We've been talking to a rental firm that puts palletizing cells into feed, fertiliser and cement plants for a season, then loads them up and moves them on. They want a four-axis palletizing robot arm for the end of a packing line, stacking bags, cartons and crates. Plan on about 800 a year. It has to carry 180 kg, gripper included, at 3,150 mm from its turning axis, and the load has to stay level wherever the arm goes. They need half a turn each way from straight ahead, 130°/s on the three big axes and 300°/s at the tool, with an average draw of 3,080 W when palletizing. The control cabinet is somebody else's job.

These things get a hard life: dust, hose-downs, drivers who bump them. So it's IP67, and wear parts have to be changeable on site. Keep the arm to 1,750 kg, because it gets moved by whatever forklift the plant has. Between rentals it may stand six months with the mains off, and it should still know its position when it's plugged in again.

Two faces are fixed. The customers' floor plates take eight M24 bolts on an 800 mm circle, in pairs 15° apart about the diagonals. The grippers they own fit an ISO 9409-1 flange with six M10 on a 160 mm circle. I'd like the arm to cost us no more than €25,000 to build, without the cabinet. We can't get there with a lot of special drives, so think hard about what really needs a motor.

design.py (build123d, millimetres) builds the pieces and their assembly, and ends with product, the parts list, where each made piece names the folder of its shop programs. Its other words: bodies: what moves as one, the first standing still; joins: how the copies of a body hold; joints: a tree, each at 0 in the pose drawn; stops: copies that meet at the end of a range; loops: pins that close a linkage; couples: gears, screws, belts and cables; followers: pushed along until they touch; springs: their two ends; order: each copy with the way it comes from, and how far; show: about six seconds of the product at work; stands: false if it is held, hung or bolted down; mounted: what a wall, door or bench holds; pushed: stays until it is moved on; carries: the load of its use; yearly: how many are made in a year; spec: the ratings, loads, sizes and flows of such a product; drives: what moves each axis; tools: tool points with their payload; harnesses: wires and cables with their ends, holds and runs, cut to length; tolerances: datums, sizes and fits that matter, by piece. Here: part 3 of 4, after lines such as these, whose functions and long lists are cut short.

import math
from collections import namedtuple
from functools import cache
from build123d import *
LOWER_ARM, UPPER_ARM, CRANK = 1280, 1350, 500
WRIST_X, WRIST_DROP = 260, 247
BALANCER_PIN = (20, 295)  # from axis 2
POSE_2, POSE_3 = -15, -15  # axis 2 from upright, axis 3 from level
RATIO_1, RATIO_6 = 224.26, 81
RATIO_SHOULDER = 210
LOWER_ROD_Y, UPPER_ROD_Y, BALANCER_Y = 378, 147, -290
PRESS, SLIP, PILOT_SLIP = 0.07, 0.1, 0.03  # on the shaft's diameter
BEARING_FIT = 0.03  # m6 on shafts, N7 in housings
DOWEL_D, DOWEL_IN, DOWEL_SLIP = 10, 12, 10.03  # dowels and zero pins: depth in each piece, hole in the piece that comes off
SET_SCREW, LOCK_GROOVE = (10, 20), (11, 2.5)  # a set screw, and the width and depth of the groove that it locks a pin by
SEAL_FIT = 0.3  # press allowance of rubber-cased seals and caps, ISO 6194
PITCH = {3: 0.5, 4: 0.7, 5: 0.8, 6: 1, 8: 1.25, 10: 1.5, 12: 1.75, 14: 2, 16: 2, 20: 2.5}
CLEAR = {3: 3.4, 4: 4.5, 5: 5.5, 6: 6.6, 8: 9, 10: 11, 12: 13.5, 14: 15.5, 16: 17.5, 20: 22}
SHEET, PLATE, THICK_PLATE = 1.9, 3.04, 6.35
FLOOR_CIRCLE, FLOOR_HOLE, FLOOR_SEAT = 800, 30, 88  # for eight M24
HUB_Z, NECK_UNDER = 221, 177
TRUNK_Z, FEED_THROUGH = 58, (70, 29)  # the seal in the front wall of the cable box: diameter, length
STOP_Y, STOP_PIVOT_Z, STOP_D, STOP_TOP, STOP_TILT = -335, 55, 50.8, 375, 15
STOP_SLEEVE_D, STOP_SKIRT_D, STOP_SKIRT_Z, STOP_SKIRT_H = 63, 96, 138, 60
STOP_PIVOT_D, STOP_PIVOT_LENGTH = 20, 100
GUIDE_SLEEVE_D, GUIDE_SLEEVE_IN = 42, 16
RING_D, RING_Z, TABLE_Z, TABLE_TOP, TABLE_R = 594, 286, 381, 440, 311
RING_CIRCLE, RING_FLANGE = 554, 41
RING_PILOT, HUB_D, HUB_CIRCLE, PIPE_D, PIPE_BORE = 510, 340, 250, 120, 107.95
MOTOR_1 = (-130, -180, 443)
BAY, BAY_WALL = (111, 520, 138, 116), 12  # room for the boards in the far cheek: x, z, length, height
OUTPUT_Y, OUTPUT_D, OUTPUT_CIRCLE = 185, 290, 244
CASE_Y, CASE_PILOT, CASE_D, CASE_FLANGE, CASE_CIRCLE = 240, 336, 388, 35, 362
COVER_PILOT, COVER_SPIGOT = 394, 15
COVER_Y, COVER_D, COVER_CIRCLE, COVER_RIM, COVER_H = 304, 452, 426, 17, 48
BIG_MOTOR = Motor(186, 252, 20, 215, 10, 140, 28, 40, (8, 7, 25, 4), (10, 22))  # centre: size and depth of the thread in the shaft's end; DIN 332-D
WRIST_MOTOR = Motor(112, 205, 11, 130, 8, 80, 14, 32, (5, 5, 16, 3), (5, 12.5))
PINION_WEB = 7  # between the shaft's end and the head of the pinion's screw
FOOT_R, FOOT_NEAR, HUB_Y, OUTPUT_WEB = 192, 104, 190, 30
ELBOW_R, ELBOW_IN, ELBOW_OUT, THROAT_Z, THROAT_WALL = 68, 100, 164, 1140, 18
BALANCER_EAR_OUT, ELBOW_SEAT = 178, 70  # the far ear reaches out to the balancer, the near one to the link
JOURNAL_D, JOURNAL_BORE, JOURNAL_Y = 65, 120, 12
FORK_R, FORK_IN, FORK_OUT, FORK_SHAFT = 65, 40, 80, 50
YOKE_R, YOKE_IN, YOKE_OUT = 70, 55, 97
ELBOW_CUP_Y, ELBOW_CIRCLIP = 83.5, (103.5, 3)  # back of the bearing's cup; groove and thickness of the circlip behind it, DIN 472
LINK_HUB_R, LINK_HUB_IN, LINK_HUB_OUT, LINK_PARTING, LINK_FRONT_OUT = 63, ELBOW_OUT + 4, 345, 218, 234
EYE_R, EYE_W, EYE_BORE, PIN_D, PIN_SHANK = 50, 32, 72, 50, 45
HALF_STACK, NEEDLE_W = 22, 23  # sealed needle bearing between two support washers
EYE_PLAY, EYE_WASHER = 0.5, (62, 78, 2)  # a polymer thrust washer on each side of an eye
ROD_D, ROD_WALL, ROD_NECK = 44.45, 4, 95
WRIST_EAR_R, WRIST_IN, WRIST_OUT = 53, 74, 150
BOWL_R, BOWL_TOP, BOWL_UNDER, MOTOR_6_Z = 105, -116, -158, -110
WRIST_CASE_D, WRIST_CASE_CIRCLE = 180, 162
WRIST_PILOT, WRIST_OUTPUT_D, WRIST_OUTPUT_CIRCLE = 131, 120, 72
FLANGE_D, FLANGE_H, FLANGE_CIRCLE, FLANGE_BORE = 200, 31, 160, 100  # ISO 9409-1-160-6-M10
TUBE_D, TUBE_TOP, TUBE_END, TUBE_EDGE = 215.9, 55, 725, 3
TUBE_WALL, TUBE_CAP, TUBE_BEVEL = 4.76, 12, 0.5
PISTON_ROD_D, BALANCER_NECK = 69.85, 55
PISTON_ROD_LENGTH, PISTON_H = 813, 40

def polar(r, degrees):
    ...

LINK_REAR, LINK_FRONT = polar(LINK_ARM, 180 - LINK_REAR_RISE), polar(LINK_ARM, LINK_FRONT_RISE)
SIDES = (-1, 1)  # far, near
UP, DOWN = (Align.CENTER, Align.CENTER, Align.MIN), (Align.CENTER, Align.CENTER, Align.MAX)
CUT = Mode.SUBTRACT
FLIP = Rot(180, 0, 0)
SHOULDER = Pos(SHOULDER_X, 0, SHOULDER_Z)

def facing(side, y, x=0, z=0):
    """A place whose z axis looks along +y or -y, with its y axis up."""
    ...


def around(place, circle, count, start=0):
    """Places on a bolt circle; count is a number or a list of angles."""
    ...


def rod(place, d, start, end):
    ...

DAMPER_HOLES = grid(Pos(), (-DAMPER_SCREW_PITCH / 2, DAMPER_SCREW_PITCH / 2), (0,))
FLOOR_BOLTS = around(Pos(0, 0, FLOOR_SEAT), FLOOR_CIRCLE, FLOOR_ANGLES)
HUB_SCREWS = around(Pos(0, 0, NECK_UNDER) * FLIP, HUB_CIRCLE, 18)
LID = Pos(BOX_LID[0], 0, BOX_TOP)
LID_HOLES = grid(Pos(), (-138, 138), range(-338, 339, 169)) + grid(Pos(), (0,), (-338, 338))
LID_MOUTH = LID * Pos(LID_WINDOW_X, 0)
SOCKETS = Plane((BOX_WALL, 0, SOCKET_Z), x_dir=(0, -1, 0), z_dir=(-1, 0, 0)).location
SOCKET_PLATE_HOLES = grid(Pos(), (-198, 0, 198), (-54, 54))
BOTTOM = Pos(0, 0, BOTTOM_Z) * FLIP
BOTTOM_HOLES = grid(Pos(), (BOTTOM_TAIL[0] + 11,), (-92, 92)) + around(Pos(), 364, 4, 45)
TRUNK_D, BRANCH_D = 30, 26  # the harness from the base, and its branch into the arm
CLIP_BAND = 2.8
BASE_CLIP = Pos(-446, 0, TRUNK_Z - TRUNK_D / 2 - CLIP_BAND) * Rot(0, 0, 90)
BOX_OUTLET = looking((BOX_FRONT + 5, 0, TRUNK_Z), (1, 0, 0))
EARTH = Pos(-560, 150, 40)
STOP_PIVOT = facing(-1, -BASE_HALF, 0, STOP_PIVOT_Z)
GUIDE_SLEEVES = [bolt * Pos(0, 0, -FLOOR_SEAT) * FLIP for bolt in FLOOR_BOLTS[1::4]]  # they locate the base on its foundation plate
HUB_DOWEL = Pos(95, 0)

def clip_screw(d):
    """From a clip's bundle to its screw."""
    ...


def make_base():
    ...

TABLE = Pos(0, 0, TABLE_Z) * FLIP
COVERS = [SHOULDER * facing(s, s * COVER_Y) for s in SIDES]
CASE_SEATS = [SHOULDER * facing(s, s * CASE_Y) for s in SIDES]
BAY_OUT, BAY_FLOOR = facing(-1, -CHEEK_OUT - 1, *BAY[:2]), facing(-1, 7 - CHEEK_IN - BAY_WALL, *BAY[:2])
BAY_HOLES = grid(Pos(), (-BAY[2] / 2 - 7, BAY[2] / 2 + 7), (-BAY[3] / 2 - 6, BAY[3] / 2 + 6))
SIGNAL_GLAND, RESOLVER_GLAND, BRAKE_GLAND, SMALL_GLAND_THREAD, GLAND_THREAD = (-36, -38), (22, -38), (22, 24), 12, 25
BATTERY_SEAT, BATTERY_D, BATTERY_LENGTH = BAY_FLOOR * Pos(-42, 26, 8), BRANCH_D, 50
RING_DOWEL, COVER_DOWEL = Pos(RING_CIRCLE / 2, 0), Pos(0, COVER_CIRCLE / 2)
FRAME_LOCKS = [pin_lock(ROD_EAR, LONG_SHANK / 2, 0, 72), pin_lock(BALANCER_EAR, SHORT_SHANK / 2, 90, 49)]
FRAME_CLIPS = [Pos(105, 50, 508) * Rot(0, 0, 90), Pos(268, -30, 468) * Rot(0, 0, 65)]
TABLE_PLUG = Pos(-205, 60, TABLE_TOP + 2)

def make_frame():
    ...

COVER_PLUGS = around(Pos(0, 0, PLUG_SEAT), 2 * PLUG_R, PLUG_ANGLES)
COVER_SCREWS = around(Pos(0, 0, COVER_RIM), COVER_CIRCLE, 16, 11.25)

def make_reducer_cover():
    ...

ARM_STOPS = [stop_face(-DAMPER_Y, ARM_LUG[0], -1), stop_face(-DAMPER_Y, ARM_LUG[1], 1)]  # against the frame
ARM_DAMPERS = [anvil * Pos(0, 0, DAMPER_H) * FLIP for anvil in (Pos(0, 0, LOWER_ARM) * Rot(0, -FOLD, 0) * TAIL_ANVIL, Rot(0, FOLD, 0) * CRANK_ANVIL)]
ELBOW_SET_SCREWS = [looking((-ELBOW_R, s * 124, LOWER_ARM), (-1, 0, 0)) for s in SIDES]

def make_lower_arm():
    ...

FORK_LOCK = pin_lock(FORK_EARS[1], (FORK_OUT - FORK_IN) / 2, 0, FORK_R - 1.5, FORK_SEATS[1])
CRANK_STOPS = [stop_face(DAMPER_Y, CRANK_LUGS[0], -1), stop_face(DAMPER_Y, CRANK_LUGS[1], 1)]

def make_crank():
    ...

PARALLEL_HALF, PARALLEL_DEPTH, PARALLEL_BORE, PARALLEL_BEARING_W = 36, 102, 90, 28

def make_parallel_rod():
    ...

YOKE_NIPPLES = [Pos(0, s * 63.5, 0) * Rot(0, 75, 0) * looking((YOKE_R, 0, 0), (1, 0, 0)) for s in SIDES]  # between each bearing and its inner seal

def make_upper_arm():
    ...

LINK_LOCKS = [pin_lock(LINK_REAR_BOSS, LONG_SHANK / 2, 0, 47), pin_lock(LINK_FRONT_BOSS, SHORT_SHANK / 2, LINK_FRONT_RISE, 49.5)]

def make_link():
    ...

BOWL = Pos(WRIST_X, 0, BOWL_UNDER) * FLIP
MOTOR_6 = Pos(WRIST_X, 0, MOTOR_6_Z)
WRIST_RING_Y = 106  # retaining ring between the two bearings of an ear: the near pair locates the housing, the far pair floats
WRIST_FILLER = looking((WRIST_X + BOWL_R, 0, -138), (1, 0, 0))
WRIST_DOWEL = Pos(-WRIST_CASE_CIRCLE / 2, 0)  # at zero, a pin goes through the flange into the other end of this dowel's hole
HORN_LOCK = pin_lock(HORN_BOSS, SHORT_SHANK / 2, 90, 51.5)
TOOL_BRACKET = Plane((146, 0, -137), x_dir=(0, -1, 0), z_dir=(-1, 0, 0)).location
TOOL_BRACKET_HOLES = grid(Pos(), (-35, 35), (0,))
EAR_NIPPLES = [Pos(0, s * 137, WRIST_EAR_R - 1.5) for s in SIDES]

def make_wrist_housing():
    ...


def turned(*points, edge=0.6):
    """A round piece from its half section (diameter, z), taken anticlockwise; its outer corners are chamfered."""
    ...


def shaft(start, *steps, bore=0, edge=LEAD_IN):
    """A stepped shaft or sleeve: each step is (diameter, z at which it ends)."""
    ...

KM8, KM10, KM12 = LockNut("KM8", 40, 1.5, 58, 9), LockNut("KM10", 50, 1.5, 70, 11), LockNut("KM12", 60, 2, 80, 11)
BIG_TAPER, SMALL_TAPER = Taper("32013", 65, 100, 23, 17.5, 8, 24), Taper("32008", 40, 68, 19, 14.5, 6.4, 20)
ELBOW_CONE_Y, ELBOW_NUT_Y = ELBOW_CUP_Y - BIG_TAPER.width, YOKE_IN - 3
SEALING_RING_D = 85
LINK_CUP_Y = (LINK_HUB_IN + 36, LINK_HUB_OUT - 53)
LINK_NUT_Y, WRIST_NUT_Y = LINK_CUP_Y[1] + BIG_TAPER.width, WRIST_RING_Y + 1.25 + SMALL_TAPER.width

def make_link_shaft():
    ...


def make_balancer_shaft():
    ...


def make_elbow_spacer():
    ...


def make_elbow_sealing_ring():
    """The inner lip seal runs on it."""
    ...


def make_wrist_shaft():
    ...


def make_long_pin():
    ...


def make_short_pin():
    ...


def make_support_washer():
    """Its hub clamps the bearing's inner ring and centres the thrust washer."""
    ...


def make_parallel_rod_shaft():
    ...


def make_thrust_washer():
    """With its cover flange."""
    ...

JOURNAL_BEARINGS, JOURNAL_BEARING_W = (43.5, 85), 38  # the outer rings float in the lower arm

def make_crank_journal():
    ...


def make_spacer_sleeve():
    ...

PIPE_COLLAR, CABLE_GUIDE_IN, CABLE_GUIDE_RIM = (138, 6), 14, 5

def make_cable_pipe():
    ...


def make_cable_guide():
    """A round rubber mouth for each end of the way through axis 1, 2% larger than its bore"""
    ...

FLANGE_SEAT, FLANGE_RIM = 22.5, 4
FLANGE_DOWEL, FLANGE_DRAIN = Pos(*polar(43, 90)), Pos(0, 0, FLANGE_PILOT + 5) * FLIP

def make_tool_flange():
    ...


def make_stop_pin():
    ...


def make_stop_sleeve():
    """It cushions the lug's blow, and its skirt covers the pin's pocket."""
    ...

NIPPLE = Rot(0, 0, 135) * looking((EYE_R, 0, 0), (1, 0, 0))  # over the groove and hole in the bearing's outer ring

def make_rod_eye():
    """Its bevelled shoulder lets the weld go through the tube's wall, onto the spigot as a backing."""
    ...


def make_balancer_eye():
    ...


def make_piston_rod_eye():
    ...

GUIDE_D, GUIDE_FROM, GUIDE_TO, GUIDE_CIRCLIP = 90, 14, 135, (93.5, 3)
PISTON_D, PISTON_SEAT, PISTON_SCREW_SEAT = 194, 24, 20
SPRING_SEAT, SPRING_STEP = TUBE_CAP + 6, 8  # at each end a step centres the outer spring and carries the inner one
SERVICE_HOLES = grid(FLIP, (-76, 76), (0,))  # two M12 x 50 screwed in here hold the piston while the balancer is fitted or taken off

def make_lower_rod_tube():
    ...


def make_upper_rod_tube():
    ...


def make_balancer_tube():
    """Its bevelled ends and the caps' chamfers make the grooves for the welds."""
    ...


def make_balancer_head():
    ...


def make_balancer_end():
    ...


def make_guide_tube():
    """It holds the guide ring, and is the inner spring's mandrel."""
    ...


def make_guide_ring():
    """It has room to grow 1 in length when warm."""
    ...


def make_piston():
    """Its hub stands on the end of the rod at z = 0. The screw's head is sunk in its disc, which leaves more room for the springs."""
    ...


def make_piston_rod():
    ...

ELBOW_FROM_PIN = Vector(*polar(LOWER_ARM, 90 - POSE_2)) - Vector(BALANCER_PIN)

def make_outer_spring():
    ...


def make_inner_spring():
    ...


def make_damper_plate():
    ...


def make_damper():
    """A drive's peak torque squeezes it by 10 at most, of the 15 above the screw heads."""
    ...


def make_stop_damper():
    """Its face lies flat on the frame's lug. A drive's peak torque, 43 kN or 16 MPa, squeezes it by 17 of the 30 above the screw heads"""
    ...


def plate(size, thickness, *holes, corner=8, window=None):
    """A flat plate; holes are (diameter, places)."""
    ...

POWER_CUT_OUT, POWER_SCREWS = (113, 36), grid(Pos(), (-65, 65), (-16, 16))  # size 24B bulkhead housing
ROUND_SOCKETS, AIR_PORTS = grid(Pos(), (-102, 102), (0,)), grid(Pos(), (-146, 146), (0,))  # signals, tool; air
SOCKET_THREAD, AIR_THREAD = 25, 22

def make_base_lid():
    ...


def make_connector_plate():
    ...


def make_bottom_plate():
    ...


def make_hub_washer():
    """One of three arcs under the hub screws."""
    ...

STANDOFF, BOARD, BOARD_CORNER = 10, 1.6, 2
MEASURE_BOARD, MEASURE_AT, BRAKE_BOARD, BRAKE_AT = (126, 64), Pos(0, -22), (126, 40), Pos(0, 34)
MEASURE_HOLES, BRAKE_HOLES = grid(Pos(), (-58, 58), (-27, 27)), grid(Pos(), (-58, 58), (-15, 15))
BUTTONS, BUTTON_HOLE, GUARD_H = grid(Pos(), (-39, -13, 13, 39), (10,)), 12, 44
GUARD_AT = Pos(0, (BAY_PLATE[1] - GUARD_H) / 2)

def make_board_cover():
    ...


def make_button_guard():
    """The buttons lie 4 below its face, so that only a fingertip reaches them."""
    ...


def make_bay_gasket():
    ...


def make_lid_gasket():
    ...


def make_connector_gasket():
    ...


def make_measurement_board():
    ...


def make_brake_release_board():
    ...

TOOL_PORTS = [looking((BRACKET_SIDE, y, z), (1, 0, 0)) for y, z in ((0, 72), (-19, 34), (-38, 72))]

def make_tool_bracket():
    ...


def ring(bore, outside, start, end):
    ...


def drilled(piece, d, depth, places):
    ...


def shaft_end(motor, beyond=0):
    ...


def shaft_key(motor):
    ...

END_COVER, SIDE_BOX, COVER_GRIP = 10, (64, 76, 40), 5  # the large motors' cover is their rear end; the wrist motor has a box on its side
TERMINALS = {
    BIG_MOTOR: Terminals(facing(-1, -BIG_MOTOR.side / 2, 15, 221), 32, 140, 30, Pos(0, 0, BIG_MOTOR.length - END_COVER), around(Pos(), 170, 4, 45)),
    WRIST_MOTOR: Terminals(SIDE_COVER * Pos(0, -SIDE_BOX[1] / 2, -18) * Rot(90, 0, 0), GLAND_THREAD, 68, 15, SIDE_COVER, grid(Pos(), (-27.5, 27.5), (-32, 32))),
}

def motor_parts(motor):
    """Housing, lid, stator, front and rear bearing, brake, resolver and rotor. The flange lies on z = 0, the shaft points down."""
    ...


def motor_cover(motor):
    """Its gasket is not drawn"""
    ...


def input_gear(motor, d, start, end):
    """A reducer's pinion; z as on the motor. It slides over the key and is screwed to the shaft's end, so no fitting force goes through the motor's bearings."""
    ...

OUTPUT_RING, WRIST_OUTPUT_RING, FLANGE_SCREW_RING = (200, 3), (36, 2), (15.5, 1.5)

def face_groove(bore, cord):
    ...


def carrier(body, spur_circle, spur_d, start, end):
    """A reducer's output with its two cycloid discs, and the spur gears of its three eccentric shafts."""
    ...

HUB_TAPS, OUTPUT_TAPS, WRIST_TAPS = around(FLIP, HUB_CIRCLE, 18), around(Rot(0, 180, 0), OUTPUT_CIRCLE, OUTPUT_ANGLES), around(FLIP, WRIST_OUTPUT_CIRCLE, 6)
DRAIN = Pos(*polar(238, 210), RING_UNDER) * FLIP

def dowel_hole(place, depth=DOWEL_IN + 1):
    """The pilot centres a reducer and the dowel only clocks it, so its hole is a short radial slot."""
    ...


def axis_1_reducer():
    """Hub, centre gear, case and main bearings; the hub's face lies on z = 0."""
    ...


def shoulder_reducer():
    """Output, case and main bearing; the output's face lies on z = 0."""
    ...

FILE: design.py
WRIST_CASE_SEAT, WRIST_CASE_FLANGE = BOWL_UNDER + WRIST_DROP - FLANGE_H, 24


def wrist_reducer():
    output = shaft(0, (WRIST_OUTPUT_D - SLIP, 16), (104, 28), (121, 36), (108, 37), (121, 45), (104, 57), (112, 63), bore=24, edge=0)
    output -= [face_groove(*WRIST_OUTPUT_RING), dowel_hole(FLANGE_DOWEL * FLIP)] + [tap * FLIP * face_groove(*FLANGE_SCREW_RING) for tap in WRIST_TAPS]
    case = shaft(7, (146, WRIST_CASE_SEAT - WRIST_CASE_FLANGE), (WRIST_CASE_D, WRIST_CASE_SEAT), (WRIST_PILOT - PILOT_SLIP, WRIST_CASE_SEAT + 7), bore=122)
    case -= dowel_hole(Pos(0, 0, WRIST_CASE_SEAT) * WRIST_DOWEL, WRIST_CASE_FLANGE)
    return [drilled(carrier(output, 65, 42, 67, 77), 14, 19, WRIST_TAPS),
            drilled(case, CLEAR[8], WRIST_CASE_FLANGE, around(Pos(0, 0, WRIST_CASE_SEAT), WRIST_CASE_CIRCLE, 8, 22.5)), ring(104.04, 122, 0, 10)]


# ============================================================ Standard parts


def hexagon(across, start, end):
    return Solid.extrude(Face(Wire.make_polygon([(*polar(across / math.sqrt(3), a), start) for a in range(0, 360, 60)])), (0, 0, end - start))


@cache
def cap_screw(d, length):
    head, key = {3: (5.5, 2.5), 4: (7, 3), 5: (8.5, 4), 6: (10, 5), 8: (13, 6), 10: (16, 8), 12: (18, 10), 14: (21, 12), 16: (24, 14), 20: (30, 17)}[d]
    with BuildPart() as screw:
        Cylinder(head / 2, d, align=UP)
        chamfer(screw.edges().sort_by(Axis.Z)[-1], d / 10)
        Cylinder(d / 2, length, align=DOWN)
        add(hexagon(key, 0.45 * d, d), mode=CUT)
    return screw.part


def hex_nut(d):
    across, height = {4: (7, 3.2)}[d]
    with BuildPart() as nut:
        add(hexagon(across, 0, height))
        Hole(d / 2)
    return nut.part


def make_set_screw():
    with BuildPart() as screw:
        Cylinder(SET_SCREW[0] / 2, SET_SCREW[1], align=DOWN)
        add(hexagon(5, -6, 0), mode=CUT)
    return screw.part


def make_floor_bolt():
    """With its washer; the 48 that go into the foundation are left off"""
    with BuildPart() as bolt:
        add([shaft(-FLOOR_SEAT, (24, 0), (44, 4), edge=0), shaft(3, (36, 28), edge=2)])
        add(hexagon(19, 15, 28), mode=CUT)
    return bolt.part

def oil_plug(d, collar, length, key):
    with BuildPart() as plug:
        add(shaft(-length, (d, 0), (collar, 4), edge=0.5))
        add(hexagon(key, -3, 4), mode=CUT)
    return plug.part


def lock_nut(nut):
    with BuildPart() as piece:
        add(turned((nut.d, 0), (nut.outside - 8, 0), (nut.outside, 2.5), (nut.outside, nut.width), (nut.d, nut.width), edge=0))
        with PolarLocations(nut.outside / 2, 4):
            Box(5, 6, 3 * nut.width, mode=CUT)
    return piece.part


def taper_bearing(size):
    """Cup and cone; the cup's back lies on z = 0, the cone's at the bearing's width."""
    lean = 15
    slope = math.tan(math.radians(lean))
    race = size.outside - 4.2 - 2 * size.cup * slope
    cup = turned((race, 0), (size.outside, 0), (size.outside, size.cup), (race + 2 * size.cup * slope, size.cup), edge=0)
    middle, across = 0.46 * size.width, size.roller / math.cos(math.radians(lean))
    rib = 0.82 * size.width
    with BuildPart() as cone:
        track = race - 2 * across + 0.6
        add(turned((size.bore, 0), (track, 0), (track + 2 * rib * slope, rib), (track + 2 * rib * slope + 3, rib), (track + 2 * rib * slope + 3, size.width), (size.bore, size.width), edge=0))
        with PolarLocations(race / 2 + middle * slope - across / 2 - 0.03, size.count):
            with Locations(Pos(0, 0, middle) * Rot(0, lean, 0)):
                Cylinder(size.roller / 2, 0.58 * size.width)
    return cup, cone.part


def spherical_bearing(bore, outside, width):
    """Outer ring, and inner ring with its sealed rollers; the middle lies on z = 0."""
    half, race = width / 2, outside - 0.18 * (outside - bore)
    track = [(race - 5, -half), (race, -half / 3), (race, half / 3), (race - 5, half)]
    return (turned((outside, -half), (outside, half), *[(d + 0.04, z) for d, z in reversed(track)], edge=0),
            turned((bore, -half), (bore + 12, -half), (bore + 12, 1 - half), (race - 5, 1 - half), *track[1:3], (race - 5, half - 1), (bore + 12, half - 1), (bore + 12, half), (bore, half), edge=0))


def lip_seal(bore, outside, width):
    return turned((bore + 3, 0), (outside + SEAL_FIT, 0), (outside + SEAL_FIT, width), (outside - 3, width), (outside - 3, 2), (bore + 6, 2), (bore + 5, width - 1), (bore, width - 1), (bore, width - 3), edge=0)


def end_cap(d, width):
    """Its closed face lies on z = 0."""
    return turned((0, -2), (d - 4, -2), (d - 4, -width), (d + SEAL_FIT, -width), (d + SEAL_FIT, 0), (0, 0), edge=0.5)


def circlip(bore, groove, start, thickness=2.5, gap=18):
    with BuildPart() as clip:
        add(ring(bore, groove, start, start + thickness))
        with Locations((groove / 2, 0, start)):
            Box(24, gap, 3 * thickness, mode=CUT)
    return clip.part


def o_ring(bore, cord):
    with BuildPart() as piece:
        Torus((bore + cord) / 2, cord / 2)
    return piece.part


def p_clip(d):
    """A lined clip round a bundle along y, on a face at z = 0."""
    with BuildPart() as clip:
        with BuildSketch(Plane.XZ):
            Rectangle(clip_screw(d) + 7.5, 2.2, align=Align.MIN)
            with Locations((0, d / 2 + CLIP_BAND)):
                Circle(d / 2 + CLIP_BAND)
                Circle(d / 2, mode=CUT)
        extrude(amount=7.5, both=True)
        with Locations((clip_screw(d), 0)):
            Hole(3.2)
    return clip.part


def bulkhead(thread, across, inside, outside, d, bore):
    """A socket, gland or fitting that a nut holds in a plate; its hexagon seats on z = 0."""
    with BuildPart() as piece:
        add([shaft(-inside, (thread, 1), (d, outside)), hexagon(across, 0, 6)])
        Hole(bore / 2)
    return piece.part


def panel_nut(thread, across):
    with BuildPart() as nut:
        add(hexagon(across, -PLATE - 3.5, -PLATE))
        Cylinder(thread / 2, 20, mode=CUT)
    return nut.part


def make_power_socket():
    with BuildPart() as socket:
        add(plate((140, 43), 5, (CLEAR[4], POWER_SCREWS), corner=4))
        with BuildSketch():
            RectangleRounded(120, 43, 5)
        extrude(amount=29)
        with BuildSketch():
            RectangleRounded(111, 34, 3)
        extrude(amount=-14)
        with BuildSketch(Plane.XY.offset(29)):
            RectangleRounded(112, 35, 3)
            with GridLocations(8, 14, 12, 2):
                Circle(1.25, mode=CUT)
        extrude(amount=-14, mode=CUT)
    return socket.part


def make_standoff():
    """Stud-welded to the cover, which so has no holes for it."""
    return turned((0, 0), (0, -3), (3, -3), (3, -STANDOFF), (6, -STANDOFF), (6, 0), edge=0)


def make_button_cap():
    """A grommet, closed by a diaphragm 0.6 thick whose plunger ends 0.2 short of the switch."""
    d, top = BUTTON_HOLE, PLATE + 2
    return turned((0, -0.3), (4, -0.3), (4, top - 0.6), (d - 2, top - 0.6), (d - 2, -1.2), (d, -1.2), (d + 1.4, 0), (d, 0), (d, PLATE), (d + 4, PLATE), (d + 2, top), (0, top), edge=0)


def make_grease_nipple():
    with BuildPart() as nipple:
        add([rod(Pos(), 6, -6, 0), hexagon(7, 0, 3)])
        with Locations((0, 0, 3)):
            CounterSinkHole(0.75, 2.5)
    return nipple.part


# ============================================================ The links as they stand

BASE = Rot(0, 0, 180)  # the arm reaches toward -x
AXIS_2 = BASE * SHOULDER
LOWER, CRANKED = AXIS_2 * Rot(0, POSE_2, 0), AXIS_2 * Rot(0, POSE_3, 0)
ELBOW = LOWER * Pos(0, 0, LOWER_ARM) * Rot(0, -POSE_2, 0)
UPPER = ELBOW * Rot(0, POSE_3, 0)
WRIST = UPPER * Pos(UPPER_ARM, 0, 0) * Rot(0, -POSE_3, 0)
TOOL = WRIST * Pos(WRIST_X, 0, -WRIST_DROP)
PARALLEL = CRANKED * Pos(-CRANK, 0, 0) * Rot(0, POSE_2 - POSE_3, 0)
FORKS = [PARALLEL * facing(1, 0, 0, z) for z in (0, LOWER_ARM)]
# The rods stand along z from their first eye
LOWER_ROD = AXIS_2 * Pos(LINK_REAR[0], LOWER_ROD_Y, LINK_REAR[1]) * Rot(0, POSE_2, 0)
UPPER_ROD = ELBOW * Pos(LINK_FRONT[0], UPPER_ROD_Y, LINK_FRONT[1]) * Rot(0, 90 + POSE_3, 0)
BALANCER = AXIS_2 * Pos(BALANCER_PIN[0], BALANCER_Y, BALANCER_PIN[1]) * Rot(0, math.degrees(math.atan2(ELBOW_FROM_PIN.X, ELBOW_FROM_PIN.Y)), 0)
BALANCER_TOP = BALANCER * Pos(0, 0, ELBOW_FROM_PIN.length)
BALANCER_END, PISTON = BALANCER_TOP * Pos(0, 0, -TUBE_END), BALANCER * Pos(0, 0, BALANCER_NECK + PISTON_ROD_LENGTH)


def eye_place(bar, z, side):
    """An eye at the start or the end of a rod: its neck toward the rod, its z toward the nut."""
    return bar * Plane((0, 0, z), x_dir=(0, 0, -1 if z else 1), z_dir=(0, side, 0)).location


# On the frame, link, link, wrist, frame and lower arm
EYES = [eye_place(LOWER_ROD, 0, 1), eye_place(LOWER_ROD, LOWER_ARM, 1), eye_place(UPPER_ROD, 0, -1), eye_place(UPPER_ROD, UPPER_ARM, 1),
        eye_place(BALANCER, 0, -1), eye_place(BALANCER, ELBOW_FROM_PIN.length, -1)]
REDUCER_1, REDUCER_6 = BASE * Pos(0, 0, HUB_Z), TOOL * Pos(0, 0, FLANGE_H)
CASES = [AXIS_2 * facing(s, s * OUTPUT_Y) for s in SIDES]
OUTPUTS = [LOWER * facing(-1, -OUTPUT_Y), CRANKED * facing(1, OUTPUT_Y)]
MOTORS = [BASE * Pos(MOTOR_1) * Rot(0, 0, 90)] + [BASE * cover * Pos(0, 0, COVER_H) for cover in COVERS]
WRIST_DRIVE = WRIST * MOTOR_6
MOTOR_ROOMS = [(m, TERMINALS[BIG_MOTOR]) for m in MOTORS] + [(WRIST_DRIVE, TERMINALS[WRIST_MOTOR])]
MOTOR_GLANDS, MOTOR_COVERS = [m * room.inlet for m, room in MOTOR_ROOMS], [m * room.cover for m, room in MOTOR_ROOMS]
ELBOW_SIDES, WRIST_SIDES = [ELBOW * facing(s, 0) for s in SIDES], [WRIST * facing(s, 0) for s in SIDES]
FAR, NEAR = ELBOW_SIDES
BIG_TAPERS = [side * Pos(0, 0, ELBOW_CUP_Y) * FLIP for side in ELBOW_SIDES] + [NEAR * Pos(0, 0, LINK_CUP_Y[0]) * FLIP, NEAR * Pos(0, 0, LINK_CUP_Y[1])]
SMALL_TAPERS = [side * Pos(0, 0, WRIST_RING_Y) * turn * Pos(0, 0, 1.25) for side in WRIST_SIDES for turn in (FLIP, Pos())]
RING_SEATS = around(BASE * Pos(0, 0, TABLE_Z - RING_FLANGE) * FLIP, RING_CIRCLE, 24, 7.5)
DAMPERS, STOP_DAMPERS = [LOWER * d for d in ARM_DAMPERS], [LOWER * d for d in ARM_STOPS] + [CRANKED * d for d in CRANK_STOPS]
DAMPER_SEATS = DAMPERS + STOP_DAMPERS
NIPPLES = [eye * NIPPLE for eye in EYES] + [UPPER * p for p in YOKE_NIPPLES] + [WRIST * p for p in EAR_NIPPLES]
PIN_SCREWS = [link * lock.place * Pos(0, 0, SET_SCREW[1] - lock.depth)
              for link, locks in ((BASE, FRAME_LOCKS), (CRANKED, [FORK_LOCK]), (UPPER, [FORK_LOCK]), (ELBOW, LINK_LOCKS), (WRIST, [HORN_LOCK])) for lock in locks]
DOWELS = [REDUCER_1 * HUB_DOWEL, BASE * TABLE * RING_DOWEL, *[BASE * cover * COVER_DOWEL for cover in COVERS], WRIST * BOWL * WRIST_DOWEL, REDUCER_6 * FLANGE_DOWEL]
PANEL, BOARD_COVER = BASE * SOCKETS * Pos(0, 0, PLATE), BASE * BAY_OUT
GLANDS = [BASE * BAY_FLOOR * Pos(*g, -BAY_WALL) * FLIP for g in (SIGNAL_GLAND, RESOLVER_GLAND, BRAKE_GLAND)]
POSTS = [BOARD_COVER * MEASURE_AT * h for h in MEASURE_HOLES] + [BOARD_COVER * BRAKE_AT * h for h in BRAKE_HOLES]
BATTERY_CLIP = BASE * BATTERY_SEAT
BATTERY = BATTERY_CLIP * Pos(0, 0, BATTERY_D / 2 + CLIP_BAND) * Rot(90, 0, 0)
CLIPS, CLIP_SIZES = [BASE * clip for clip in (BASE_CLIP, *FRAME_CLIPS)] + [BATTERY_CLIP], (TRUNK_D, TRUNK_D, BRANCH_D, BATTERY_D)
SOCKET_SEATS = [PANEL * p for p in ROUND_SOCKETS] + [WRIST * TOOL_BRACKET * TOOL_PORTS[0]]
AIR_SEATS = [PANEL * p for p in AIR_PORTS] + [WRIST * TOOL_BRACKET * p for p in TOOL_PORTS[1:]]


def lifted(places, z):
    return [place * Pos(0, 0, z) for place in places]


def copies(piece, places):
    return [place * piece for place in places]


if __name__ == "__main__":
    housing, lid, stator, front_bearing, rear_bearing, brake, resolver, rotor = motor_parts(BIG_MOTOR)
    small = motor_parts(WRIST_MOTOR)
    hub, centre_gear, ring_case, ring_bearing = axis_1_reducer()
    output, case, main_bearing = shoulder_reducer()
    wrist_output, wrist_case, wrist_bearing = wrist_reducer()
    big_cup, big_cone = taper_bearing(BIG_TAPER)
    small_cup, small_cone = taper_bearing(SMALL_TAPER)
    journal_outer, journal_inner = spherical_bearing(JOURNAL_D, JOURNAL_BORE, JOURNAL_BEARING_W)
    rod_outer, rod_inner = spherical_bearing(FORK_SHAFT, PARALLEL_BORE, PARALLEL_BEARING_W)
    journal = CRANKED * facing(1, 0)
    assembly = Compound(children=[
        BASE * make_base(),  # Base-1
        *copies(make_floor_bolt(), [BASE * p for p in FLOOR_BOLTS]),  # Floor bolt
        *copies(shaft(-GUIDE_SLEEVE_IN, (GUIDE_SLEEVE_D + BEARING_FIT, 0), bore=FLOOR_HOLE), [BASE * p for p in GUIDE_SLEEVES]),  # Guide sleeve
        *copies(shaft(-DOWEL_IN, (DOWEL_D + 0.015, DOWEL_IN)), DOWELS),  # Dowel
        BASE * LID * make_base_lid(),  # Base lid-1
        BASE * LID_MOUTH * FLIP * make_lid_gasket(),  # Lid gasket-1
        *copies(cap_screw(6, 12), [BASE * LID * p for p in lifted(LID_HOLES, SHEET)]),  # Lid screw
        BASE * BOTTOM * make_bottom_plate(),  # Bottom plate-1
        *copies(cap_screw(6, 12), [BASE * BOTTOM * p for p in lifted(BOTTOM_HOLES, SHEET)]),  # Bottom screw
        BASE * SOCKETS * make_connector_plate(),  # Connector plate-1
        BASE * SOCKETS * FLIP * make_connector_gasket(),  # Connector gasket-1
        BASE * BOX_OUTLET * ring(TRUNK_D, FEED_THROUGH[0] + 1, -FEED_THROUGH[1], 0),  # Trunk seal-1
        *copies(cap_screw(6, 12), [PANEL * p for p in SOCKET_PLATE_HOLES]),  # Connector plate screw
        PANEL * make_power_socket(),  # Power socket-1
        *copies(cap_screw(4, 16), [PANEL * p for p in lifted(POWER_SCREWS, 5)]),  # Socket screw
        *copies(ring(4.3, 8, 0, 0.8), [BASE * SOCKETS * p * FLIP for p in POWER_SCREWS]),  # Socket washer
        *copies(hex_nut(4), [BASE * SOCKETS * p * FLIP for p in lifted(POWER_SCREWS, -0.8)]),  # Socket nut
        *copies(bulkhead(SOCKET_THREAD, 29, 14, 22, 23, 4), SOCKET_SEATS),  # Round socket
        *copies(bulkhead(AIR_THREAD, 27, 16, 20, 21, 5.5), AIR_SEATS),  # Air fitting
        *copies(panel_nut(SOCKET_THREAD, 30), SOCKET_SEATS),  # Panel nut
        *copies(panel_nut(AIR_THREAD, 27), AIR_SEATS),  # Air fitting nut
        *copies(p_clip(TRUNK_D), CLIPS[:2]),  # Harness clip
        *copies(p_clip(BRANCH_D), CLIPS[2:]),  # Small clip
        *copies(cap_screw(6, 12), [clip * Pos(clip_screw(d), 0, 2.2) for clip, d in zip(CLIPS, CLIP_SIZES)]),  # Clip screw
        BASE * EARTH * ring(6.4, 11, 1, 2),  # Earth washer-1
        BASE * EARTH * Pos(0, 0, 2) * cap_screw(6, 12),  # Earth screw-1
        BASE * Pos(0, STOP_Y, STOP_PIVOT_Z) * make_stop_pin(),  # Stop pin-1
        BASE * Pos(0, STOP_Y, STOP_SKIRT_Z) * make_stop_sleeve(),  # Stop sleeve-1
        BASE * STOP_PIVOT * shaft(-STOP_PIVOT_LENGTH - 3, (STOP_PIVOT_D + 0.02, -3)).cut(rod(Pos(), 10, -21, 0)),  # Stop pin pivot-1
        REDUCER_1 * hub,  # Axis 1 reducer hub-1
        REDUCER_1 * centre_gear,  # Axis 1 centre gear-1
        REDUCER_1 * ring_case,  # Axis 1 reducer case-1
        *copies(ring_bearing, [REDUCER_1 * Pos(0, 0, z) for z in (22, 92)]),  # Axis 1 main bearing
        MOTORS[0] * input_gear(BIG_MOTOR, 43, -92, -69),  # Axis 1 pinion-1
        *copies(make_hub_washer(), [BASE * Pos(0, 0, NECK_UNDER) * FLIP * Rot(0, 0, a) for a in (0, 120, 240)]),  # Hub washer
        *copies(cap_screw(16, 70), [BASE * p for p in lifted(HUB_SCREWS, PLATE)]),  # Hub screw
        *copies(ring(13, 24, 0, 2.5), RING_SEATS),  # Turntable washer
        *copies(cap_screw(12, 70), lifted(RING_SEATS, 2.5)),  # Turntable screw
        BASE * TABLE * Pos(0, 0, -1.2) * o_ring(RING_PILOT, 3),  # Turntable O-ring-1
        REDUCER_1 * make_cable_pipe(),  # Cable pipe-1
        *copies(make_cable_guide(), [BASE * Pos(0, 0, NECK_UNDER) * FLIP, BASE * Pos(0, 0, TABLE_TOP + 2)]),  # Cable guide
        REDUCER_1 * Pos(0, 0, PIPE_COLLAR[1] + 1.2) * o_ring(PIPE_D, 3),  # Pipe O-ring-1
        BASE * Pos(0, 0, TABLE_TOP - 2) * FLIP * lip_seal(PIPE_D, 150, 12),  # Pipe seal-1
        BASE * make_frame(),  # Frame-1
        *copies(output, OUTPUTS),  # Shoulder reducer output
        *copies(case, CASES),  # Shoulder reducer case
        *copies(main_bearing, [c * Pos(0, 0, z) for c in CASES for z in (30, 90)]),  # Shoulder main bearing
        *copies(input_gear(BIG_MOTOR, 44, -47, -29), MOTORS[1:]),  # Shoulder pinion
        *copies(lip_seal(OUTPUT_D - PILOT_SLIP, CASE_PILOT, 12), lifted(CASES, 16)),  # Shoulder joint seal
        *copies(o_ring(*OUTPUT_RING), lifted(OUTPUTS, 1.2)),  # Output O-ring
        *copies(cap_screw(12, 60), [p for seat in CASE_SEATS for p in around(BASE * seat * Pos(0, 0, CASE_FLANGE), CASE_CIRCLE, 24)]),  # Case screw
        *copies(cap_screw(12, 50), [out * p for out in OUTPUTS for p in lifted(OUTPUT_TAPS, OUTPUT_WEB)]),  # Output screw
        *copies(make_reducer_cover(), [BASE * cover for cover in COVERS]),  # Reducer cover
        *copies(o_ring(COVER_PILOT, 3), [BASE * p for p in lifted(COVERS, -1.2)]),  # Cover O-ring
        *copies(cap_screw(8, 35), [BASE * cover * p for cover in COVERS for p in COVER_SCREWS]),  # Cover screw
        *copies(oil_plug(20, 25, 14, 10), [BASE * cover * p for cover in COVERS for p in COVER_PLUGS] + [BASE * TABLE_PLUG, REDUCER_1 * DRAIN]),  # Oil plug
        *copies(housing, MOTORS),  # Motor housing
        *copies(lid, MOTORS),  # Motor lid
        *copies(stator, MOTORS),  # Motor stator
        *copies(front_bearing, MOTORS),  # Motor front bearing
        *copies(rear_bearing, MOTORS),  # Motor rear bearing
        *copies(brake, MOTORS),  # Motor brake
        *copies(resolver, MOTORS),  # Motor resolver
        *copies(rotor, MOTORS),  # Motor rotor
        *copies(shaft_key(BIG_MOTOR), MOTORS),  # Motor key
        *copies(cap_screw(BIG_MOTOR.centre[0], 25), [m * shaft_end(BIG_MOTOR, PINION_WEB) for m in MOTORS]),  # Pinion screw
        *copies(o_ring(BIG_MOTOR.pilot, 3), lifted(MOTORS, -1.2)),  # Motor O-ring
        *copies(cap_screw(10, 35), [p for m in lifted(MOTORS, BIG_MOTOR.flange) for p in around(m, BIG_MOTOR.circle, 4, 45)]),  # Motor screw
        *copies(bulkhead(TERMINALS[BIG_MOTOR].thread, 36, 8, 27, 33, 19), MOTOR_GLANDS[:3]),  # Motor gland
        *copies(motor_cover(BIG_MOTOR), MOTOR_COVERS[:3]),  # Motor cover
        MOTOR_COVERS[3] * motor_cover(WRIST_MOTOR),  # Wrist motor cover-1
        *copies(cap_screw(4, 12), [m * room.cover * p for m, room in MOTOR_ROOMS for p in lifted(room.screws, COVER_GRIP)]),  # Motor cover screw
        GLANDS[0] * bulkhead(SMALL_GLAND_THREAD, 14, 8, 20, 13, 5),  # Small gland-1
        *copies(bulkhead(GLAND_THREAD, 29, 8, 27, 27, 13.8), GLANDS[1:] + MOTOR_GLANDS[3:]),  # Gland
        BATTERY * shaft(-BATTERY_LENGTH / 2, (BATTERY_D, BATTERY_LENGTH / 2)),  # Backup battery-1
        BOARD_COVER * make_board_cover(),  # Board cover-1
        BOARD_COVER * FLIP * make_bay_gasket(),  # Bay gasket-1
        *copies(cap_screw(6, 12), [BOARD_COVER * p for p in lifted(BAY_HOLES[::2], PLATE)]),  # Board cover screw
        BOARD_COVER * GUARD_AT * Pos(0, 0, PLATE) * make_button_guard(),  # Button guard-1
        *copies(cap_screw(6, 20), [BOARD_COVER * p for p in lifted(BAY_HOLES[1::2], PLATE + THICK_PLATE)]),  # Guard screw
        BOARD_COVER * MEASURE_AT * Pos(0, 0, -STANDOFF) * FLIP * make_measurement_board(),  # Measurement board-1
        BOARD_COVER * BRAKE_AT * Pos(0, 0, -STANDOFF - BOARD) * make_brake_release_board(),  # Brake release board-1
        *copies(make_standoff(), POSTS),  # Standoff
        *copies(cap_screw(3, 6), [p * FLIP for p in lifted(POSTS, -STANDOFF - BOARD)]),  # Board screw
        *copies(make_button_cap(), [BOARD_COVER * BRAKE_AT * b for b in BUTTONS]),  # Button cap
        LOWER * make_lower_arm(),  # Lower arm-1
        CRANKED * make_crank(),  # Crank-1
        journal * make_crank_journal(),  # Crank journal-1
        journal * make_spacer_sleeve(),  # Spacer sleeve-1
        *copies(journal_outer, [journal * Pos(0, 0, y) for y in JOURNAL_BEARINGS]),  # Crank bearing outer ring
        *copies(journal_inner, [journal * Pos(0, 0, y) for y in JOURNAL_BEARINGS]),  # Crank bearing inner ring
        journal * Pos(0, 0, JOURNAL_Y) * FLIP * end_cap(JOURNAL_BORE, 12),  # Foot cap-1
        *copies(make_damper(), DAMPERS),  # Damper
        *copies(make_stop_damper(), STOP_DAMPERS),  # Stop damper
        *copies(make_damper_plate(), DAMPER_SEATS),  # Damper plate
        *copies(cap_screw(8, 20), [seat * p for seat in DAMPER_SEATS for p in lifted(DAMPER_HOLES, THICK_PLATE)]),  # Damper screw
        PARALLEL * make_parallel_rod(),  # Parallel rod-1
        *copies(rod_outer, FORKS),  # Rod bearing outer ring
        *copies(rod_inner, FORKS),  # Rod bearing inner ring
        *copies(make_thrust_washer(), [fork * turn for fork in FORKS for turn in (FLIP, Pos())]),  # Thrust washer
        *copies(make_parallel_rod_shaft(), FORKS),  # Parallel rod shaft
        UPPER * make_upper_arm(),  # Upper arm-1
        FAR * make_balancer_shaft(),  # Balancer shaft-1
        NEAR * make_link_shaft(),  # Link shaft-1
        *copies(make_set_screw(), [LOWER * p for p in lifted(ELBOW_SET_SCREWS, ELBOW_SEAT / 2 + SET_SCREW[1] - ELBOW_R)]),  # Shaft set screw
        *copies(make_set_screw(), PIN_SCREWS),  # Pin set screw
        *copies(big_cup, BIG_TAPERS),  # Elbow bearing outer ring
        *copies(big_cone, BIG_TAPERS),  # Elbow bearing inner ring
        *copies(circlip(92, ELBOW_CIRCLIP[0], ELBOW_CUP_Y, ELBOW_CIRCLIP[1]), ELBOW_SIDES),  # Elbow circlip
        NEAR * make_elbow_spacer(),  # Elbow spacer-1
        *copies(make_elbow_sealing_ring(), ELBOW_SIDES),  # Elbow sealing ring
        *copies(lip_seal(SEALING_RING_D, 100, 6), lifted(ELBOW_SIDES, YOKE_IN - 0.5)),  # Elbow inner seal
        NEAR * Pos(0, 0, YOKE_OUT) * FLIP * lip_seal(80, 100, 10),  # Elbow seal-1
        FAR * Pos(0, 0, YOKE_OUT) * FLIP * lip_seal(BIG_TAPER.bore, 100, 10),  # Balancer shaft seal-1
        *copies(lock_nut(KM12), [p * FLIP for p in lifted(ELBOW_SIDES, ELBOW_NUT_Y)] + [NEAR * Pos(0, 0, LINK_NUT_Y)]),  # Elbow lock nut
        ELBOW * make_link(),  # Link-1
        NEAR * Pos(0, 0, LINK_HUB_IN + 1) * lip_seal(85, 100, 9),  # Link seal-1
        NEAR * Pos(0, 0, LINK_HUB_OUT) * end_cap(100, 10),  # Link cap-1
        LOWER_ROD * Pos(0, 0, ROD_NECK) * make_lower_rod_tube(),  # Lower rod tube-1
        UPPER_ROD * Pos(0, 0, ROD_NECK) * make_upper_rod_tube(),  # Upper rod tube-1
        *copies(make_rod_eye(), EYES[:4]),  # Rod eye
        *copies(make_long_pin(), EYES[:2]),  # Long pin
        *copies(make_short_pin(), EYES[2:5]),  # Short pin
        *copies(ring(58.04, EYE_BORE, 0.5 - NEEDLE_W / 2, NEEDLE_W / 2 - 0.5), EYES),  # Needle bearing outer ring
        *copies(ring(PIN_D, 58, -NEEDLE_W / 2, NEEDLE_W / 2), EYES),  # Needle bearing inner ring
        *copies(make_support_washer(), [eye * FLIP for eye in EYES] + EYES),  # Support washer
        *copies(Pos(0, 0, EYE_W / 2 + EYE_PLAY) * ring(*EYE_WASHER[:2], 0, EYE_WASHER[2]), [eye * FLIP for eye in EYES] + EYES),  # Eye thrust washer
        *copies(make_grease_nipple(), NIPPLES),  # Grease nipple
        *copies(lock_nut(KM10), lifted(EYES, HALF_STACK)),  # Eye lock nut
        EYES[4] * make_piston_rod_eye(),  # Piston rod eye-1
        EYES[5] * make_balancer_eye(),  # Balancer eye-1
        BALANCER * Pos(0, 0, BALANCER_NECK) * make_piston_rod(),  # Piston rod-1
        PISTON * make_piston(),  # Piston-1
        PISTON * Pos(0, 0, PISTON_SCREW_SEAT) * cap_screw(20, 55),  # Piston screw-1
        BALANCER_END * make_balancer_end(),  # Balancer end-1
        BALANCER_END * make_guide_tube(),  # Guide tube-1
        BALANCER_END * make_guide_ring(),  # Guide ring-1
        BALANCER_END * circlip(82, GUIDE_CIRCLIP[0], GUIDE_FROM - GUIDE_CIRCLIP[1], GUIDE_CIRCLIP[1]),  # Guide circlip-1
        BALANCER_END * Pos(0, 0, 7.5) * FLIP * lip_seal(PISTON_ROD_D, GUIDE_D, 7),  # Rod wiper-1

        BALANCER_END * Pos(0, 0, TUBE_CAP) * make_balancer_tube(),  # Balancer tube-1
        BALANCER_TOP * Pos(0, 0, -TUBE_TOP) * FLIP * make_balancer_head(),  # Balancer head-1
        *copies(oil_plug(12, 17, 10, 6), [BALANCER_TOP * Pos(0, 0, -TUBE_TOP) * FLIP * p for p in SERVICE_HOLES]),  # Breather plug
        BALANCER_END * Pos(0, 0, SPRING_SEAT) * make_outer_spring(),  # Outer spring-1
        BALANCER_END * Pos(0, 0, SPRING_SEAT + SPRING_STEP) * make_inner_spring(),  # Inner spring-1
        WRIST * make_wrist_housing(),  # Wrist housing-1
        *copies(make_wrist_shaft(), WRIST_SIDES),  # Wrist shaft
        *copies(small_cup, SMALL_TAPERS),  # Wrist bearing outer ring
        *copies(small_cone, SMALL_TAPERS),  # Wrist bearing inner ring
        *copies(circlip(60, 71, WRIST_RING_Y - 1.25), WRIST_SIDES),  # Wrist circlip
        *copies(lip_seal(50, 68, 8), lifted(WRIST_SIDES, WRIST_IN + 1)),  # Wrist seal
        *copies(lock_nut(KM8), lifted(WRIST_SIDES, WRIST_NUT_Y)),  # Wrist lock nut
        *copies(end_cap(68, 8), lifted(WRIST_SIDES, WRIST_OUT)),  # Wrist cap
        REDUCER_6 * wrist_output,  # Wrist reducer output-1
        REDUCER_6 * wrist_case,  # Wrist reducer case-1
        *copies(wrist_bearing, [REDUCER_6 * Pos(0, 0, z) for z in (16, 47)]),  # Wrist main bearing
        WRIST_DRIVE * input_gear(WRIST_MOTOR, 22, -39, -28),  # Wrist pinion-1
        WRIST * BOWL * Pos(0, 0, -0.8) * o_ring(WRIST_PILOT, 2),  # Wrist reducer O-ring-1
        *copies(cap_screw(8, 40), around(WRIST * BOWL * Pos(0, 0, WRIST_CASE_FLANGE), WRIST_CASE_CIRCLE, 8, 22.5)),  # Wrist reducer screw
        WRIST_DRIVE * small[0],  # Wrist motor housing-1
        WRIST_DRIVE * small[1],  # Wrist motor lid-1
        WRIST_DRIVE * small[2],  # Wrist motor stator-1
        WRIST_DRIVE * small[3],  # Wrist motor front bearing-1
        WRIST_DRIVE * small[4],  # Wrist motor rear bearing-1
        WRIST_DRIVE * small[5],  # Wrist motor brake-1
        WRIST_DRIVE * small[6],  # Wrist motor resolver-1
        WRIST_DRIVE * small[7],  # Wrist motor rotor-1
        WRIST_DRIVE * shaft_key(WRIST_MOTOR),  # Wrist motor key-1
        WRIST_DRIVE * shaft_end(WRIST_MOTOR, PINION_WEB) * cap_screw(WRIST_MOTOR.centre[0], 16),  # Wrist pinion screw-1
        WRIST_DRIVE * Pos(0, 0, -0.8) * o_ring(WRIST_MOTOR.pilot, 2),  # Wrist motor O-ring-1
        *copies(cap_screw(8, 20), around(WRIST_DRIVE * Pos(0, 0, WRIST_MOTOR.flange), WRIST_MOTOR.circle, 4, 45)),  # Wrist motor screw
        *copies(oil_plug(10, 14, 8, 5), [WRIST * WRIST_FILLER, TOOL * FLANGE_DRAIN]),  # Wrist oil plug
        TOOL * make_tool_flange(),  # Tool flange-1
        REDUCER_6 * Pos(0, 0, 0.8) * o_ring(*WRIST_OUTPUT_RING),  # Flange O-ring-1
        *copies(o_ring(*FLANGE_SCREW_RING), [REDUCER_6 * p for p in lifted(WRIST_TAPS, -0.6)]),  # Flange screw O-ring
        *copies(cap_screw(14, 25), around(TOOL * Pos(0, 0, FLANGE_SEAT) * FLIP, WRIST_OUTPUT_CIRCLE, 6)),  # Flange screw
        WRIST * TOOL_BRACKET * make_tool_bracket(),  # Tool bracket-1
        *copies(cap_screw(8, 16), [WRIST * TOOL_BRACKET * p for p in lifted(TOOL_BRACKET_HOLES, PLATE)]),  # Bracket screw
    ])


# ============================================================ The product: pieces

WHITE, IRON, SHAFT_STEEL, WELDABLE = "#e6e6e4 paint", "ductile iron", "alloy steel 42CrMo4", "structural steel S355"


def at(place, *offset):
    return [round(v, 3) for v in (place * Pos(*offset)).position]


def way(place, *direction):
    """A direction of a place; its z axis if none is given."""
    return [round(v, 6) for v in ((place * Pos(*(direction or (0, 0, 1)))).position - place.position).normalized()]


def n(name, *numbers):
    return [f"{name}-{k}" for k in numbers or (1,)]


def upto(name, last, first=1):
    return n(name, *range(first, last + 1))


def each(*names):
    return [f"{name}-1" for name in names]


def made(material, finish, *names):
    return {name: {"folder": name.lower().replace(" ", "_"), "material": material, "finish": finish} for name in names}


def bought(name, grams, finish="ground steel", material="bearing steel 100Cr6", **more):
    return {"bought": name, "grams": grams, "finish": finish, "material": material, **more}


def standard(name, *pieces, finish="blackened steel"):
    return {piece: {"bought": name, "finish": finish} for piece in pieces}


def rubber(name, grams, finish="black rubber"):
    return bought(name, grams, finish, "rubber NBR")


def thread(male, d, pitch, start, end):
    return [{"male": male, "d": d, "pitch": pitch, "from": [0, 0, start], "to": [0, 0, end]}]


def tapped(places, d, depth, pitch=None):
    return [{"male": False, "d": d, "pitch": pitch or PITCH[d], "from": at(p), "to": at(p, 0, 0, -depth)} for p in places]


def fitting(name, grams, male, d, start, end, finish="nickel-plated"):
    return bought(name, grams, finish, "brass", threads=thread(male, d, 1.5, start, end))


MOTOR_PARTS = ("housing", "lid", "stator", "front bearing", "rear bearing", "brake", "resolver", "rotor")


def motor_pieces(prefix, motor, name, grams):
    looks = [(WHITE, "aluminium A356")] * 2 + [("copper", "electrical steel M270-35A")] + [("ground steel", "steel C45")] * 5
    pieces = {f"{prefix} {part}": bought(name, g, *look) for part, g, look in zip(MOTOR_PARTS, grams, looks)}
    room = TERMINALS[motor]
    pieces[f"{prefix} lid"]["threads"] = tapped([room.inlet], room.thread, 8, 1.5) + tapped([room.cover * p for p in room.screws], 4, 10)
    pieces[f"{prefix} rotor"]["threads"] = tapped([shaft_end(motor)], *motor.centre)
    return pieces


def bearing(piece, name, outer, inner):
    return {f"{piece} outer ring": bought(name, outer), f"{piece} inner ring": bought(name, inner)}


def nut_piece(nut, grams):
    return bought(f"lock nut {nut.name}, M{nut.d}x{nut.pitch}, with thread lock", grams, WHITE, "steel C45", threads=thread(False, nut.d, nut.pitch, 0, nut.width))


GEAR_1 = f"hollow cycloidal reducer RV-500C type, {RATIO_1} to 1, 4900 N m rated, 12250 N m peak, main bearings for 34300 N m tilting moment"
GEAR_2 = f"cycloidal reducer RV-450E type, {RATIO_SHOULDER} to 1, 4400 N m rated, 11000 N m peak, main bearings for 8800 N m tilting moment"
GEAR_6 = f"cycloidal reducer RV-40E type, {RATIO_6} to 1, 410 N m rated, 1030 N m peak, main bearings for 1670 N m tilting moment"
PIECES = {
    **made(IRON, WHITE, "Base", "Frame", "Lower arm", "Crank", "Parallel rod", "Upper arm", "Link", "Wrist housing"),
    **made("cast iron", WHITE, "Reducer cover"),
    **made("cast steel", WHITE, "Rod eye", "Balancer eye", "Piston rod eye"),
    **made(WELDABLE, WHITE, "Lower rod tube", "Upper rod tube", "Balancer tube", "Balancer head", "Balancer end"),
    **made(WELDABLE, "chrome", "Piston rod"),
    **made("cast iron", "cast iron", "Piston"),
    **made("acetal (POM)", "white plastic", "Guide ring"),
    **made("spring steel", "blackened steel", "Outer spring", "Inner spring"),
    **made(SHAFT_STEEL, WHITE, "Link shaft", "Balancer shaft", "Long pin", "Short pin", "Parallel rod shaft"),
    **made(SHAFT_STEEL, "blackened steel", "Wrist shaft", "Crank journal", "Stop pin"),
    **made("steel C45", "blackened steel", "Tool flange", "Spacer sleeve", "Elbow spacer", "Cable pipe", "Guide tube"),
    **made("steel C45", WHITE, "Support washer", "Thrust washer", "Elbow sealing ring"),
    **made("steel DC01", WHITE, "Connector plate", "Board cover"),
    **made("mild steel S235", WHITE, "Button guard"),
    **made("mild steel S235", "zinc steel", "Damper plate"),
    **made("steel DC01", "black paint", "Base lid", "Tool bracket"),
    **made("steel DC01", "zinc steel", "Bottom plate"),
    **made("steel C45", "zinc steel", "Hub washer"),
    **made("rubber NBR", "black rubber", "Damper", "Stop damper", "Stop sleeve", "Cable guide"),  # 90 Shore A
    **made("foam", "black rubber", "Bay gasket", "Lid gasket", "Connector gasket"),  # closed-cell EPDM, self-adhesive
    **made("FR4", "green", "Measurement board", "Brake release board"),
    **motor_pieces("Motor", BIG_MOTOR, "AC servo motor 5.5 kW, 24 N m rated, 60 N m peak, 5000 rpm at most, with resolver, PTC thermistor and 24 V holding brake 48 N m",
                   (5500, 1400, 10500, 250, 250, 3600, 240, 5000)),
    **motor_pieces("Wrist motor", WRIST_MOTOR, "AC servo motor 1.5 kW, 6 N m rated, 16 N m peak, 4500 rpm at most, with resolver, PTC thermistor and 24 V holding brake 9 N m",
                   (1600, 650, 3100, 80, 80, 1000, 100, 1400)),
    "Motor cover": bought("terminal cover with gasket, sold with the 5.5 kW unit", 750, WHITE, "aluminium A356"),
    "Wrist motor cover": bought("terminal cover with gasket, sold with the 1.5 kW unit", 65, WHITE, "aluminium A356"),
    "Axis 1 reducer hub": bought(GEAR_1, 66000, material=SHAFT_STEEL, threads=tapped(HUB_TAPS, 16, 28)),
    "Axis 1 reducer case": bought(GEAR_1, 69000, WHITE, IRON, threads=tapped([DRAIN], 20, 16, 1.5)),
    "Axis 1 centre gear": bought(GEAR_1, 9000),
    "Axis 1 main bearing": bought(GEAR_1, 4500),
    "Axis 1 pinion": bought(GEAR_1, 650),
    "Shoulder reducer output": bought(GEAR_2, 44000, material=SHAFT_STEEL, threads=tapped(OUTPUT_TAPS, 12, 24)),
    "Shoulder reducer case": bought(GEAR_2, 17000, material=SHAFT_STEEL),
    "Shoulder main bearing": bought(GEAR_2, 2800),
    "Shoulder pinion": bought(GEAR_2, 250),
    "Wrist reducer output": bought(GEAR_6, 4700, material=SHAFT_STEEL, threads=tapped(WRIST_TAPS, 14, 19)),
    "Wrist reducer case": bought(GEAR_6, 3800, WHITE, SHAFT_STEEL),
    "Wrist main bearing": bought(GEAR_6, 240),
    "Wrist pinion": bought(GEAR_6, 60),
    **bearing("Elbow bearing", "taper roller bearing 32013, 65 x 100 x 23", 200, 430),
    **bearing("Wrist bearing", "taper roller bearing 32008, 40 x 68 x 19", 90, 180),
    **bearing("Crank bearing", "sealed spherical roller bearing BS2-2213-2RS/C4, 65 x 120 x 38", 600, 1000),
    **bearing("Rod bearing", "sealed spherical roller bearing BS2-2210-2RS/C3, 50 x 90 x 28", 260, 440),
    **bearing("Needle bearing", "sealed needle roller bearing NA4910-2RSR-C3, 50 x 72 x 23", 170, 120),
    "Eye thrust washer": bought("polymer thrust washer {} x {} x {}".format(*EYE_WASHER), 5, "white plastic", "acetal (POM)"),
    "Grease nipple": bought("flush grease nipple DIN 3405 A, M6", 2, "zinc steel", "free-cutting steel 11SMnPb30", threads=thread(True, 6, 1, 0, -6)),
    "Breather plug": bought("screw plug M12 with sintered breather", 14, "brass", "brass", threads=thread(True, 12, PITCH[12], 0, -10)),
    "Elbow lock nut": nut_piece(KM12, 160),
    "Eye lock nut": nut_piece(KM10, 140),
    "Wrist lock nut": nut_piece(KM8, 85),
    "Wrist circlip": bought("internal circlip DIN 472 68 x 2.5", 18, "blackened steel", "spring steel", flexible=True),
    "Guide circlip": bought("internal circlip DIN 472 90 x 3", 36, "blackened steel", "spring steel", flexible=True),
    "Elbow circlip": bought("internal circlip DIN 472 100 x 3", 42, "blackened steel", "spring steel", flexible=True),
    # Shaft seals and end caps have a steel ring under their rubber, which makes the press fit
    "Pipe seal": rubber("rotary shaft seal 120 x 150 x 12", 90),
    "Shoulder joint seal": rubber("rotary shaft seal 290 x 336 x 12", 320),
    "Elbow seal": rubber("rotary shaft seal 80 x 100 x 10", 38),
    "Balancer shaft seal": rubber("rotary shaft seal 65 x 100 x 10", 55),
    "Elbow inner seal": rubber(f"rotary shaft seal {SEALING_RING_D} x 100 x 6", 22),
    "Trunk seal": rubber(f"split press seal for a {FEED_THROUGH[0]} bore, IP68", 240),  # its insert has a hole for each lead, and is drawn with one
    "Rod wiper": rubber("rod wiper 70 x 90 x 7", 28),
    "Link seal": rubber("rotary shaft seal 85 x 100 x 9", 30),
    "Wrist seal": rubber("rotary shaft seal 50 x 68 x 8", 20),
    "Foot cap": rubber("sealing end cap VK 120 x 12", 110, WHITE),
    "Link cap": rubber("sealing end cap VK 100 x 10", 75, WHITE),
    "Wrist cap": rubber("sealing end cap VK 68 x 8", 35, WHITE),
    "Button cap": bought(f"silicone diaphragm button cap for a {BUTTON_HOLE} mm hole, IP67", 1, "black rubber", "silicone"),
    **standard(f"ORING {RING_PILOT}x3", "Turntable O-ring", finish="black rubber"),
    **standard(f"ORING {COVER_PILOT}x3", "Cover O-ring", finish="black rubber"),
    **standard(f"ORING {BIG_MOTOR.pilot}x3", "Motor O-ring", finish="black rubber"),
    **standard(f"ORING {PIPE_D}x3", "Pipe O-ring", finish="black rubber"),
    **standard(f"ORING {WRIST_PILOT}x2", "Wrist reducer O-ring", finish="black rubber"),
    **standard(f"ORING {WRIST_MOTOR.pilot}x2", "Wrist motor O-ring", finish="black rubber"),
    **standard("ORING {}x{}".format(*OUTPUT_RING), "Output O-ring", finish="black rubber"),
    **standard("ORING {}x{}".format(*WRIST_OUTPUT_RING), "Flange O-ring", finish="black rubber"),
    **standard("ORING {}x{}".format(*FLANGE_SCREW_RING), "Flange screw O-ring", finish="black rubber"),
    **standard("ISO4762 M20x55 with thread lock", "Piston screw"),
    **standard("ISO4762 M16x70", "Hub screw"),
    **standard("ISO4762 M14x25 with thread lock", "Flange screw"),
    **standard("ISO4762 M12x70", "Turntable screw", finish=WHITE),
    **standard("ISO7089 M12", "Turntable washer", finish=WHITE),
    **standard("ISO4762 M12x60", "Case screw"),
    **standard("ISO4762 M12x50", "Output screw", finish="zinc steel"),
    **standard("ISO4762 M10x35", "Motor screw", finish=WHITE),
    **standard("ISO4762 M10x25 with thread lock", "Pinion screw"),
    **standard("ISO4762 M5x16 with thread lock", "Wrist pinion screw"),
    **standard("ISO4762 M8x40", "Wrist reducer screw", finish=WHITE),
    **standard("ISO4762 M8x35", "Cover screw", finish=WHITE),
    **standard("ISO4762 M8x20", "Wrist motor screw", finish=WHITE),
    **standard("ISO4762 M8x16 with thread lock", "Bracket screw"),
    **standard("ISO4762 M8x20 with thread lock", "Damper screw"),
    **standard("ISO4762 M6x20 with thread lock", "Guard screw"),
    **standard("ISO4762 M6x12 with thread lock", "Lid screw", "Bottom screw", "Connector plate screw", "Clip screw", "Board cover screw", finish="zinc steel"),
    **standard("ISO4762 M6x12", "Earth screw", finish="zinc steel"),
    **standard("ISO4762 M4x16", "Socket screw", finish="zinc steel"),
    **standard("ISO4762 M4x12 with thread lock", "Motor cover screw", finish=WHITE),
    "Earth washer": bought("serrated lock washer DIN 6798 A, M6", 0.4, "zinc steel", "spring steel"),
    "Socket washer": bought("serrated lock washer DIN 6798 A, M4", 0.2, "zinc steel", "spring steel"),  # they bite through the paint, and so earth the plate
    **standard("ISO4032 M4", "Socket nut", finish="zinc steel"),
    **standard("ISO4762 M3x6 with thread lock", "Board screw", finish="zinc steel"),
    **standard("ISO4026 M10x20 with thread lock", "Shaft set screw", "Pin set screw"),
    "Stop pin pivot": bought(f"hardened dowel pin with extractor thread ISO 8735, {STOP_PIVOT_D} m6 x {STOP_PIVOT_LENGTH}", 235),
    "Dowel": bought(f"hardened dowel pin ISO 8734, {DOWEL_D} m6 x {2 * DOWEL_IN}", 15),
    "Guide sleeve": bought(f"hardened bush DIN 179, {FLOOR_HOLE} x {GUIDE_SLEEVE_D} x 25", 85),  # the 9 that go into the foundation plate are left off
    "Motor key": bought("parallel key DIN 6885 A, {} x {} x {}".format(*BIG_MOTOR.key), 10, material="steel C45"),
    "Wrist motor key": bought("parallel key DIN 6885 A, {} x {} x {}".format(*WRIST_MOTOR.key), 3, material="steel C45"),
    "Floor bolt": bought("floor bolt M24x140, 8.8, with washer", 620, "blackened steel", "bolt steel 23MnB4"),
    "Oil plug": bought("magnetic screw plug DIN908 M20x1.5 with seal", 42, WHITE, "mild steel S235", threads=thread(True, 20, 1.5, 0, -14)),
    "Wrist oil plug": bought("magnetic screw plug DIN908 M10x1 with seal", 8, WHITE, "mild steel S235", threads=thread(True, 10, 1, 0, -8)),
    "Power socket": bought("heavy-duty bulkhead connector 24B, modular, 16 pins of 40 A, 8 of 16 A and leading earth contact, 500 V, potted, IP67", 320, "grey paint", "aluminium A380"),
    "Round socket": fitting("circular connector M23, 12 pins, panel, 250 V, 8 A, potted, IP67", 70, True, SOCKET_THREAD, 0, -14),
    "Air fitting": fitting("bulkhead hose fitting M22x1.5, 24 degree seat, 16 bar, with sealing washer", 75, True, AIR_THREAD, 0, -16, "brass"),
    "Gland": fitting("EMC cable gland M25x1.5 with multi-cable insert, IP68, with thread sealant", 73, True, GLAND_THREAD, 0, -8),
